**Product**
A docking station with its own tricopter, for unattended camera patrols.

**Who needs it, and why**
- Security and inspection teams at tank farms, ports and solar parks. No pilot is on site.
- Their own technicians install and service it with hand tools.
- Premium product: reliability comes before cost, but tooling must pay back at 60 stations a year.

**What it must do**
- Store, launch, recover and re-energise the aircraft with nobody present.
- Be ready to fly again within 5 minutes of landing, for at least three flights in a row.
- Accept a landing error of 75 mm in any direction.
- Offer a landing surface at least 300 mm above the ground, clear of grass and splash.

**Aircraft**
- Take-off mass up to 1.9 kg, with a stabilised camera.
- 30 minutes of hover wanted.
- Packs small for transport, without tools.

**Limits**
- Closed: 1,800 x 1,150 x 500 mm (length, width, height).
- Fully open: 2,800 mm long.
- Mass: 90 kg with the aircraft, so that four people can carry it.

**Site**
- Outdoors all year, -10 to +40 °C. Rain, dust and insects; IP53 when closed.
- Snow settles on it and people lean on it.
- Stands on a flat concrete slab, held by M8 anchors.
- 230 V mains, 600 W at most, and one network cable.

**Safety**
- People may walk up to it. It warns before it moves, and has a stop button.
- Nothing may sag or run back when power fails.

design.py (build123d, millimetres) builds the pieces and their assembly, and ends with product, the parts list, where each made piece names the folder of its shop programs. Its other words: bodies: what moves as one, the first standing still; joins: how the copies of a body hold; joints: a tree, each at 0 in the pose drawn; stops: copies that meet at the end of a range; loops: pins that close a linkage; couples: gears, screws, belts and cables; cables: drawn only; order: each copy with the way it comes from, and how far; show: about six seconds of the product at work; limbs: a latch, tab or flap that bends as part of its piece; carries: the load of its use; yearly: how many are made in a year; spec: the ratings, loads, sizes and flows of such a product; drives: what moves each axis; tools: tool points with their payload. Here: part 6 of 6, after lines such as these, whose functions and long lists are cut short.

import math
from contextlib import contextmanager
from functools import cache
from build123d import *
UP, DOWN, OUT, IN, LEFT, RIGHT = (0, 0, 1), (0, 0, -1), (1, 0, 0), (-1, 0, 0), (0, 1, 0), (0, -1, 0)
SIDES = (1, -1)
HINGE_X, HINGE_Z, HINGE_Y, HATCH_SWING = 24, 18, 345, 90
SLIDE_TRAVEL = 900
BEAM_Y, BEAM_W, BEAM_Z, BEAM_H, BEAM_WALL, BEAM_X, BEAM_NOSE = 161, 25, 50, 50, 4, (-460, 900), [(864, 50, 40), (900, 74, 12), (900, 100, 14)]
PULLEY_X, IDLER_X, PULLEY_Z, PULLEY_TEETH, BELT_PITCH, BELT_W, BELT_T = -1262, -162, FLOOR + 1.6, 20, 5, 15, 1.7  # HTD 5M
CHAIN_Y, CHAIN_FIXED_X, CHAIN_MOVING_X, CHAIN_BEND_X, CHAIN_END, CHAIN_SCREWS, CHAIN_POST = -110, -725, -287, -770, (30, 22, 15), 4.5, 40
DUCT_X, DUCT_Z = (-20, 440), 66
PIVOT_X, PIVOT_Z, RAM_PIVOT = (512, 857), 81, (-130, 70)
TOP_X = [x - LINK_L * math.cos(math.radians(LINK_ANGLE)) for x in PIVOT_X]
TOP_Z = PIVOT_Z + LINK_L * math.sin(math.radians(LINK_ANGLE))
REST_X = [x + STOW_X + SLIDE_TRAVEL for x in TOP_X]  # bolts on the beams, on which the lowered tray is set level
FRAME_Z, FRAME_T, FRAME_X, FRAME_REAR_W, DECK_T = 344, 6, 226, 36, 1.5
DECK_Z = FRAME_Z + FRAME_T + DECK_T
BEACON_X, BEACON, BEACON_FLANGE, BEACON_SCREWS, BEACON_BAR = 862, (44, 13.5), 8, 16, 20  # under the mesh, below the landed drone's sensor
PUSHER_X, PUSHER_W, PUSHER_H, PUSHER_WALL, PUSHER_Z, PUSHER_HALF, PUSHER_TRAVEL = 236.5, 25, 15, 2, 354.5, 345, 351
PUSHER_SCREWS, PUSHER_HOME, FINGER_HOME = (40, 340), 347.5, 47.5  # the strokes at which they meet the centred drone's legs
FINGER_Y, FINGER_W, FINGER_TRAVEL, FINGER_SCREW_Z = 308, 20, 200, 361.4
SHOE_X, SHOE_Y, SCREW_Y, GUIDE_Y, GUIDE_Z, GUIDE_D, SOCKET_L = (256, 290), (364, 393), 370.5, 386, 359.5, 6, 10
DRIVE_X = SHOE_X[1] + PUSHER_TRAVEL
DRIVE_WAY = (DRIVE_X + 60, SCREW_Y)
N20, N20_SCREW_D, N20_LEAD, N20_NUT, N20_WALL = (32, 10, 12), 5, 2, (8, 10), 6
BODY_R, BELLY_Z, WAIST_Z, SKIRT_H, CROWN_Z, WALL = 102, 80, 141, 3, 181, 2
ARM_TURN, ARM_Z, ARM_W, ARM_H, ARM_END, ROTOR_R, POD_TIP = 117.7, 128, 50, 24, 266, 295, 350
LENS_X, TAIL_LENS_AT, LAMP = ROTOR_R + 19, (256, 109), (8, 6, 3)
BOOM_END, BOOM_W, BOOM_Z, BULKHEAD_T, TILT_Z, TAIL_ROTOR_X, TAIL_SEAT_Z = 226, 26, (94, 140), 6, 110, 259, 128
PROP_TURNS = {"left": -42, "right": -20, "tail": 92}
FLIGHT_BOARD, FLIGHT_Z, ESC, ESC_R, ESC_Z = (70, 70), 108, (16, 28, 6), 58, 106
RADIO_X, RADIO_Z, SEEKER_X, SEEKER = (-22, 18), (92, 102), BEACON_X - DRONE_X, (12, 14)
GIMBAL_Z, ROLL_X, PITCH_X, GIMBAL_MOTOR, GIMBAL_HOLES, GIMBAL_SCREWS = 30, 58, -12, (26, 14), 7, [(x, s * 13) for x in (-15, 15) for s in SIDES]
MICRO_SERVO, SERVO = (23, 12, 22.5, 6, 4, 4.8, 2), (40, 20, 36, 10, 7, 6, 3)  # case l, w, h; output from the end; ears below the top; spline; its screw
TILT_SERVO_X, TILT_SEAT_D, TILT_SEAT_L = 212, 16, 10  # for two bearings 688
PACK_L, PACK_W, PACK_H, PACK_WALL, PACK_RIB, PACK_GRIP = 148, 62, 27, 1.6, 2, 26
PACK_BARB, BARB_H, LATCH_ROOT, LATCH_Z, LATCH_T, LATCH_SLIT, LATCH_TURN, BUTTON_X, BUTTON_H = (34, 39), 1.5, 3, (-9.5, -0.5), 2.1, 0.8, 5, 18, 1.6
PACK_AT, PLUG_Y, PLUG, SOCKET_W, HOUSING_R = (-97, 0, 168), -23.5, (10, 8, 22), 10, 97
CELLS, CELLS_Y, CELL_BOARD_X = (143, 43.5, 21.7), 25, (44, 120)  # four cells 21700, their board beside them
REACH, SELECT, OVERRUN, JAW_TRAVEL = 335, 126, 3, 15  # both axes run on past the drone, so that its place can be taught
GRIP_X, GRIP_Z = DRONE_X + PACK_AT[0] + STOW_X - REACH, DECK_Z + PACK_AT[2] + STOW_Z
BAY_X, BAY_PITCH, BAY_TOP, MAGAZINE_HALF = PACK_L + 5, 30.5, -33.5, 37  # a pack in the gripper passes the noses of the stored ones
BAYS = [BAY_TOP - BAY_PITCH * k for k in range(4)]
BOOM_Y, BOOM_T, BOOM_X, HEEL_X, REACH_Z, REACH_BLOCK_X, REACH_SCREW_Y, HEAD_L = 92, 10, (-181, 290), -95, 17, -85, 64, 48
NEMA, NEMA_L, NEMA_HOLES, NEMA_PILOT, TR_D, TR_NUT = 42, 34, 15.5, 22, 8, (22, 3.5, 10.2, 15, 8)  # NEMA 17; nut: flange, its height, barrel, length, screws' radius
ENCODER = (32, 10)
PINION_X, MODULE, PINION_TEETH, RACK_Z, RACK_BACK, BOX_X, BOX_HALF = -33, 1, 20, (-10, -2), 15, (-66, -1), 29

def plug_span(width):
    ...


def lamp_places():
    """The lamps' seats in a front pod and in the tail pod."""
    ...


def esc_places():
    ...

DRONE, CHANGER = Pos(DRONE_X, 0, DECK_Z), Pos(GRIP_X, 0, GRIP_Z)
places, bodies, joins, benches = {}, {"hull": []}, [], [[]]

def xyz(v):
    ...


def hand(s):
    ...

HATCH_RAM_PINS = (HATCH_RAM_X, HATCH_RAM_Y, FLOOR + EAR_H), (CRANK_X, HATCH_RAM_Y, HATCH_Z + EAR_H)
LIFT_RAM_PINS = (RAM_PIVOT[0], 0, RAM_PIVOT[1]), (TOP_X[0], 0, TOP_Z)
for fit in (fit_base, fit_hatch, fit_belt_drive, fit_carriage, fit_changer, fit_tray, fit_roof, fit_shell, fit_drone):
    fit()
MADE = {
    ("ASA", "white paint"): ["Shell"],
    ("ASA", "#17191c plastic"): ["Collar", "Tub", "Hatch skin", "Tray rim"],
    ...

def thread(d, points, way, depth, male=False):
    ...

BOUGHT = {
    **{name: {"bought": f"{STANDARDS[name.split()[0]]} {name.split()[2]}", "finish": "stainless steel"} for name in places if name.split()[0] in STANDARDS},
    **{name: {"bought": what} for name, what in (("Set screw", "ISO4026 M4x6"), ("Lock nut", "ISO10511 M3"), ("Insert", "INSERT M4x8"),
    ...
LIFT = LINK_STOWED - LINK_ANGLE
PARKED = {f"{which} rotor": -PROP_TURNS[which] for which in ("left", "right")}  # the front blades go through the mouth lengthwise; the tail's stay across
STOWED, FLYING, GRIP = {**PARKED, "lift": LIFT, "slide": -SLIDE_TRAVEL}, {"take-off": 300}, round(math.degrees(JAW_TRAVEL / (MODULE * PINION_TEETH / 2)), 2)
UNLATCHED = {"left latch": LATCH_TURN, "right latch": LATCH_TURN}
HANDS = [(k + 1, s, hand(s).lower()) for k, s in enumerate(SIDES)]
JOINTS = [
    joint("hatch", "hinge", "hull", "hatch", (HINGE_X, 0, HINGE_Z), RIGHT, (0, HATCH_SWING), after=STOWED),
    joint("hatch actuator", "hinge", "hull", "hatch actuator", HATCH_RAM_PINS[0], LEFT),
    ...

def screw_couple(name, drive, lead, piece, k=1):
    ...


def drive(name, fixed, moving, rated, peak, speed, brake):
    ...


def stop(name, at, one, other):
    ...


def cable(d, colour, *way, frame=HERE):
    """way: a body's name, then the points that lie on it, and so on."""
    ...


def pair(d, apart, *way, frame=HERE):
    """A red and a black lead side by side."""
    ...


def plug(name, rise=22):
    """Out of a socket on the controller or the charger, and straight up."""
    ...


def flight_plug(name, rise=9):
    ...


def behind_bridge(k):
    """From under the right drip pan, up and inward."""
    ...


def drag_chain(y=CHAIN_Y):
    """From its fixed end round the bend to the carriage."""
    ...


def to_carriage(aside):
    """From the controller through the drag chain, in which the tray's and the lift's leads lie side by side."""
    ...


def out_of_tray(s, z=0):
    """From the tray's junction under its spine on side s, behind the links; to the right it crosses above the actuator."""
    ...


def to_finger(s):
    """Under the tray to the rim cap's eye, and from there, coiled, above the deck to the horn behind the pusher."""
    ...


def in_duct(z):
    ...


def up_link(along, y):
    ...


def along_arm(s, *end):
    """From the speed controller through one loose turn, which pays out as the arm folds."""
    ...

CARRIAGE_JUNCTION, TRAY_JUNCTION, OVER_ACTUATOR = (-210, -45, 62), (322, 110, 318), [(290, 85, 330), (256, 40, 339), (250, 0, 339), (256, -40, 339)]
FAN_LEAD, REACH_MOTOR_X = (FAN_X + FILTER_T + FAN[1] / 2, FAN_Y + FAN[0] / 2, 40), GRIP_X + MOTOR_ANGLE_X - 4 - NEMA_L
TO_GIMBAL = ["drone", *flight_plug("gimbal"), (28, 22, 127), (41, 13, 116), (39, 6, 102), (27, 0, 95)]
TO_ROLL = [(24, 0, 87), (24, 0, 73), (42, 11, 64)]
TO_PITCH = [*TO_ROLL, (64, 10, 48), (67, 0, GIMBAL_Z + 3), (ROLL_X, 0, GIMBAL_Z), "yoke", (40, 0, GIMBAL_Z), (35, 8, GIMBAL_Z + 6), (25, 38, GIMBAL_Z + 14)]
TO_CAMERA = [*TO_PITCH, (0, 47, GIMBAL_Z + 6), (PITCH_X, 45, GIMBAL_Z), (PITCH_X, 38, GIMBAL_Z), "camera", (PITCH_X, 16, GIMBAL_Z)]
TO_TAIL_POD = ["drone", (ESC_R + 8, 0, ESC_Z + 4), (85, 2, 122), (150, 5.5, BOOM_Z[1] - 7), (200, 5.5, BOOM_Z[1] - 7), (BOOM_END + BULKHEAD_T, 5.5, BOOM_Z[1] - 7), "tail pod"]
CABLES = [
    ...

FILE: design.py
    cable(5, "black", *plug("reach"), *behind_bridge(1), (-935, -30, 165), "boom", (-895, 10, GRIP_Z + 2), (REACH_MOTOR_X + 6, 28, GRIP_Z + REACH_Z), (REACH_MOTOR_X + 10, REACH_SCREW_Y - NEMA / 2, GRIP_Z + REACH_Z)),
    cable(3, "grey", *plug("reach encoder"), (-580, -330, 72), *behind_bridge(2), (-942, -25, 162), "boom", (-915, 42, GRIP_Z + 2), (-905, REACH_SCREW_Y - 2, GRIP_Z + REACH_Z - 2),
          (REACH_MOTOR_X - ENCODER[1], REACH_SCREW_Y, GRIP_Z + REACH_Z)),
    cable(3, "black", *plug("gripper"), *behind_bridge(0), (-925, -35, 168), "boom", (-888, 2, GRIP_Z + 8), (-864, 28, GRIP_Z + 39), (GRIP_X - 118, 60, GRIP_Z + 44), (GRIP_X - 60, BOOM_Y, GRIP_Z + 41),
          (GRIP_X + 95, BOOM_Y, GRIP_Z + 41), (GRIP_X + 115, 65, GRIP_Z + 44), (GRIP_X + 95, 35, GRIP_Z + 46), "gripper", (GRIP_X + PINION_X - 10, 12, GRIP_Z + 46), (GRIP_X + PINION_X - 25, 0, GRIP_Z + 39)),
    *[cable(5, "black", *plug(f"bay {k + 1}"), (-1010 + 12 * k, -215, 135), (-915, -150 + 6 * k, 175 + 14 * k), (-850, -126, GRIP_Z + z), (-760, -104, GRIP_Z + z), (GRIP_X + BAY_X + PACK_L - 25, -102, GRIP_Z + z),
            *[(GRIP_X + BAY_X + PACK_L + PLUG[0] / 2, y, GRIP_Z + z) for y in (-78, -50, plug_span(PLUG[1])[0])]) for k, z in enumerate(BAYS[::-1])],
    cable(6, "black", *to_carriage(3)),
    cable(5, "black", *to_carriage(-3)),
    cable(5, "black", "carriage", CARRIAGE_JUNCTION, (-185, -40, 72), (-150, -37, 92), "lift actuator", (RAM_PIVOT[0] + 11, -37, RAM_PIVOT[1] + 22)),
    cable(6, "black", "carriage", CARRIAGE_JUNCTION, (-204, 40, 60), (-188, 108, 57), (-130, 128, 55), (-70, 138, 62), *in_duct(DUCT_Z), (DUCT_X[1] + 22, 136, 72), "rear links", up_link(75, 132), up_link(225, 132),
          "tray", (335, 125, 305), TRAY_JUNCTION),
    cable(3, "black", *out_of_tray(1, 3), (560, 194, 336), (825, 190, 336), (BEACON_X - 4, 145, 339), (BEACON_X, 60, 340), (BEACON_X, BEACON[0] / 2, FRAME_Z - BEACON_FLANGE / 2)),
    *[cable(3, "black", *out_of_tray(s), (480, s * 250, 330), (640, s * 335, 330), (DRIVE_WAY[0] - 3, s * (SCREW_Y - 2), 334), (DRIVE_WAY[0], s * SCREW_Y, 341), (DRIVE_WAY[0], s * SCREW_Y, DECK_Z + 1),
            (DRIVE_WAY[0] - 6, s * SCREW_Y, GUIDE_Z - 1), (DRIVE_X + N20_WALL + N20[0], s * SCREW_Y, GUIDE_Z)) for s in SIDES],
    *[lead for s in SIDES for lead in pair(1.6, (1, s, 0), *to_finger(s))],
    *[lead for body, at in (("pack", DRONE * Pos(PACK_AT)), *[("hull", CHANGER * Pos(BAY_X, 0, z)) for z in BAYS[1:]])
      for lead in pair(4.4, UP, body, (CELL_BOARD_X[1], PLUG_Y, 0), (PACK_L - 12, PLUG_Y, 0), frame=at)],  # 12 AWG, as the next
    *pair(4.4, LEFT, "drone", (PACK_AT[0] + PACK_L + PLUG[0], PLUG_Y, 172), (71, PLUG_Y, 168), (76, PLUG_Y, 158), (72, -22, 148), (58, -15, 145), (38, -5, 146), (25, 0, 138), *flight_plug("pack")[::-1], frame=DRONE),
    *pair(1.2, LEFT, "drone", (73, 0, PACK_AT[2] + PACK_H / 2 - WALL - 8), (73, 1, 152), (55, 12, 140), (26, 27, 132), *flight_plug("receiver")[::-1], frame=DRONE),
    *[lead for name, at in zip(PROP_TURNS, esc_places())
      for lead in pair(2.2, Plane(at).y_dir, "drone", *flight_plug(name), tuple((at * Pos(-10, 0, 26)).position), tuple((at * Pos(0, 0, ESC[2])).position), frame=DRONE)],
    *[cable(1, "white", "drone", *flight_plug("throttles", 16), tuple((at * Pos(-10, 6, 30)).position), tuple((at * Pos(0, 6, ESC[2])).position), frame=DRONE) for at in esc_places()],
    *[cable(4, "black", *along_arm(s, (ROTOR_R - 2, ARM_Z + 4), (ROTOR_R, WAIST_Z)), frame=DRONE) for s in SIDES],
    *[lead for s in SIDES for lead in pair(0.8, UP, *along_arm(s, (lamp_places()[0][0] - LAMP[0] / 2, lamp_places()[0][2] - 1.4)), frame=DRONE)],
    cable(4, "black", *TO_TAIL_POD, (TAIL_ROTOR_X - 19, 3, TAIL_SEAT_Z + 4), frame=DRONE),
    *pair(0.8, OUT, *TO_TAIL_POD, (235.5, 12, 132), (241, 19, 126), (250, 14, 118), (260, 3, 118), (lamp_places()[1][0], 0, 116), lamp_places()[1], frame=DRONE),
    *pair(1.2, LEFT, "drone", *flight_plug("tilt"), (50, -6, 130), (100, -4, 120), (TILT_SERVO_X - MICRO_SERVO[2], 0, 118), frame=DRONE),
    *pair(1.2, LEFT, "drone", *flight_plug("lidar"), (-45, 0, 124), (-58, 0, 105), (-72, 0, 102), frame=DRONE),
    *pair(1.2, LEFT, "drone", *flight_plug("flow"), (50, -14, 128), (85, -2, 118), (92, 0, 104), (92, 0, BOOM_Z[0]), frame=DRONE),
    *pair(1.2, LEFT, "drone", *flight_plug("beacon sensor"), (5, 12, 132), (60, 6, 132), (112, 1, 119), (SEEKER_X, 0, BOOM_Z[0] + SEEKER[1]), frame=DRONE),
    *pair(1.2, LEFT, "drone", *flight_plug("radio"), (-38, -13, 121), (-42, -13, 110), (-36, -12, 99), (RADIO_X[0], -12, sum(RADIO_Z) / 2), frame=DRONE),
    *pair(1, LEFT, *TO_GIMBAL, *TO_ROLL, (54, 12, 50), (56, 9, GIMBAL_Z + 9), frame=DRONE),
    *pair(1, UP, *TO_GIMBAL, *TO_PITCH, (0, 44, GIMBAL_Z + 13), (PITCH_X + 5, 36, GIMBAL_Z + 12), frame=DRONE),
    *pair(1, UP, *TO_GIMBAL, *TO_CAMERA, frame=DRONE),
    cable(1, "grey", "drone", (RADIO_X[1], 0, sum(RADIO_Z) / 2), (23, 0, 95), *TO_CAMERA, frame=DRONE),
    cable(CHAIN_END[2] - 1, "black", *drag_chain()),
]


PIECES = {**{name: {"folder": name.lower().replace(" ", "_"), "material": material, "finish": finish} for (material, finish), names in MADE.items() for name in names}, **BOUGHT}
PIECES["Shell"]["inside"] = "#17191c plastic"
for s in SIDES:
    PIECES[f"{hand(s)} beam"]["threads"] = thread(5, [(x, s * BEAM_Y, BEAM_Z + BEAM_H) for x in REST_X], DOWN, BEAM_WALL)
# Machine screws in the drone, the hatch, the carriage and the changer go in with medium threadlocker.

product = {
    "name": "Drone docking station with tricopter",
    "yearly": 60,
    "pieces": PIECES,
    "bodies": bodies,
    "joins": joins,
    "joints": JOINTS,
    "stops": [
        stop("slide", 0, "Belt clamp-1", "Buffer-1"), stop("slide", -SLIDE_TRAVEL, "Belt clamp-1", "Buffer-2"),
        stop("lift", LIFT, "Tray spine-1", "Hexagon screw M5x25-1"),
        stop("pusher", 0, "Left shoe-1", "Left rim cap-1"), stop("pusher", PUSHER_TRAVEL, "Left shoe-1", "Left drive block-1"),
        stop("select", OVERRUN, "Select block-1", "Mast cap-1"), stop("select", -SELECT, "Boom-1", "Bridge-1"),
        stop("reach", 0, "Gripper head-1", "Motor angle-1"), stop("reach", REACH + OVERRUN, "Gripper head-1", "End block-1"),
        stop("take-off", 0, "Tail leg-1", "Deck-1"), stop("pack", 0, "Pack case-4", "Receiver housing-1"),
        *[item for k, s, which in HANDS for item in (
            stop(f"{which} finger", 0, f"{hand(s)} finger-1", f"{hand(s)} shoe-1"), stop(f"{which} finger", FINGER_TRAVEL, f"{hand(s)} finger-1", "Finger motor block-1"),
            stop(f"{which} jaw", 0, f"{hand(s)} jaw-1", "Rack box-1"), stop(f"{which} jaw", JAW_TRAVEL, f"{hand(s)} jaw-1", "Rack box-1"),
            stop(f"{which} lock", 0, f"Lock pin-{k}", "Fuselage-1"), stop(f"{which} fold", 0, f"{hand(s)} arm-1", "Fuselage-1"))],
    ],
    "limbs": [{"name": f"{which} latch", "of": "Pack case-4", "box": [[LATCH_ROOT, min(s * 28, s * 34), LATCH_Z[0] - 0.4], [PACK_BARB[1] + 0.4, max(s * 28, s * 34), LATCH_Z[1] + 0.4]],
               "at": xyz((DRONE * Pos(PACK_AT) * Pos(LATCH_ROOT, s * (PACK_W - LATCH_T) / 2, sum(LATCH_Z) / 2)).position), "axis": [0, 0, -s], "range": [0, LATCH_TURN]} for k, s, which in HANDS],
    "loops": [
        {"between": ["hatch rod", "hatch"], "at": xyz(HATCH_RAM_PINS[1]), "axis": LEFT},
        {"between": ["tray", "front links"], "at": [TOP_X[1], 0, TOP_Z], "axis": LEFT},
        {"between": ["lift rod", "tray"], "at": xyz(LIFT_RAM_PINS[1]), "axis": LEFT},
    ],
    "couples": [
        {"follows": "drive pulley", "drive": "slide", "ratio": 360 / (PULLEY_TEETH * BELT_PITCH), "between": ["Drive pulley-1", "Belt clamp-1"], "belt": "Belt-1"},
        {"follows": "idler", "drive": "drive pulley", "between": ["Idler pulley-1", "Drive pulley-1"], "belt": "Belt-1"},
        screw_couple("select screw", "select", -2, "Select"), screw_couple("reach screw", "reach", -8, "Reach"),
        *[item for k, s, which in HANDS for item in (
            screw_couple(f"{which} pusher screw", "pusher", N20_LEAD, "Pusher", k), screw_couple(f"{which} finger screw", f"{which} finger", N20_LEAD, "Finger", k),
            {"follows": f"{which} jaw", "drive": "grip", "ratio": JAW_TRAVEL / GRIP, "between": [f"{hand(s)} jaw-1", "Pinion-1"]})],
    ],
    "drives": [  # True: a worm or screw that locks itself, given as a brake
        drive("hatch", "Hatch actuator-1", "Hatch actuator rod-1", 22, 30, 17, True),
        drive("slide", "Slide motor-1", "Slide motor shaft-1", 100, 250, 100, True),
        drive("lift", "Lift actuator-1", "Lift actuator rod-1", 104, 120, 5, True),
        drive("pusher", "Pusher motor-1", "Pusher screw-1", 40, 100, 16, True),
        *[drive(f"{which} finger", f"Finger motor-{k}", f"Finger screw-{k}", 20, 50, 16, True) for k, s, which in HANDS],
        drive("select", "Select motor-1", "Select screw-1", 150, 250, 20, True),
        drive("reach", "Reach motor-1", "Reach screw-1", 60, 100, 60, False),
        drive("grip", "Gripper servo-1", "Gripper servo output-1", 0.33, 1, 300, False),
        *[drive(f"{which} rotor", f"Rotor stator-{k + 1}", f"Rotor bell-{k + 1}", 0.18, 0.3, 42000, False) for k, which in enumerate(PROP_TURNS)],
        drive("tail tilt", "Tilt servo-1", "Tilt servo output-1", 0.06, 0.18, 400, False),
        *[drive(name, f"Gimbal stator-{k + 1}", f"Gimbal rotor-{k + 1}", 0.025, 0.04, 120, False) for k, name in enumerate(("gimbal roll", "gimbal pitch"))],
    ],
    "tools": [{"on": "Deck-1", "at": xyz(DRONE.position), "payload_kg": 1.9}, {"on": "Gripper head-1", "at": [GRIP_X + PACK_L / 2, 0, GRIP_Z], "payload_kg": 0.5}],
    "cables": CABLES,
    "order": benches[0],
    "show": [
        {"move": {"take-off": 260, "left rotor": -1080, "right rotor": 1080, "tail rotor": -1080, "tail tilt": 15, "select": -SELECT}, "seconds": 0.8},
        {"move": {"gimbal pitch": 70, "gimbal roll": 15, "left rotor": -1800, "right rotor": 1800, "tail rotor": -1800, "tail tilt": -15}, "seconds": 0.5},
        {"move": {"gimbal pitch": 0, "gimbal roll": 0, "left rotor": -2520, "right rotor": 2520, "tail rotor": -2520, "tail tilt": 0}, "seconds": 0.4},
        {"move": {"take-off": 0, **{name: turn - s * 3240 for (name, turn), s in zip(PARKED.items(), SIDES)}, "tail rotor": -3240, "select": 0}, "seconds": 0.7},
        {"move": {"pusher": PUSHER_HOME, "left finger": FINGER_HOME, "right finger": FINGER_HOME}, "seconds": 0.7},
        {"move": {"lift": LIFT}, "seconds": 0.8},
        {"move": {"slide": -SLIDE_TRAVEL}, "seconds": 1},
        {"move": {"hatch": HATCH_SWING, "reach": REACH}, "seconds": 0.7},
        {"move": {"grip": GRIP, **UNLATCHED}, "seconds": 0.2},
        {"move": {"reach": REACH - PACK_L, "pack": PACK_L}, "light": True, "seconds": 0.4},
    ],
    "carries": [{"on": ["Deck-1"], "newtons": 19}],
    "spec": {"grams": 75000, "volts": 230, "watts": 600, "ip": 53, "hot": {"Heater-1": 65}},
}
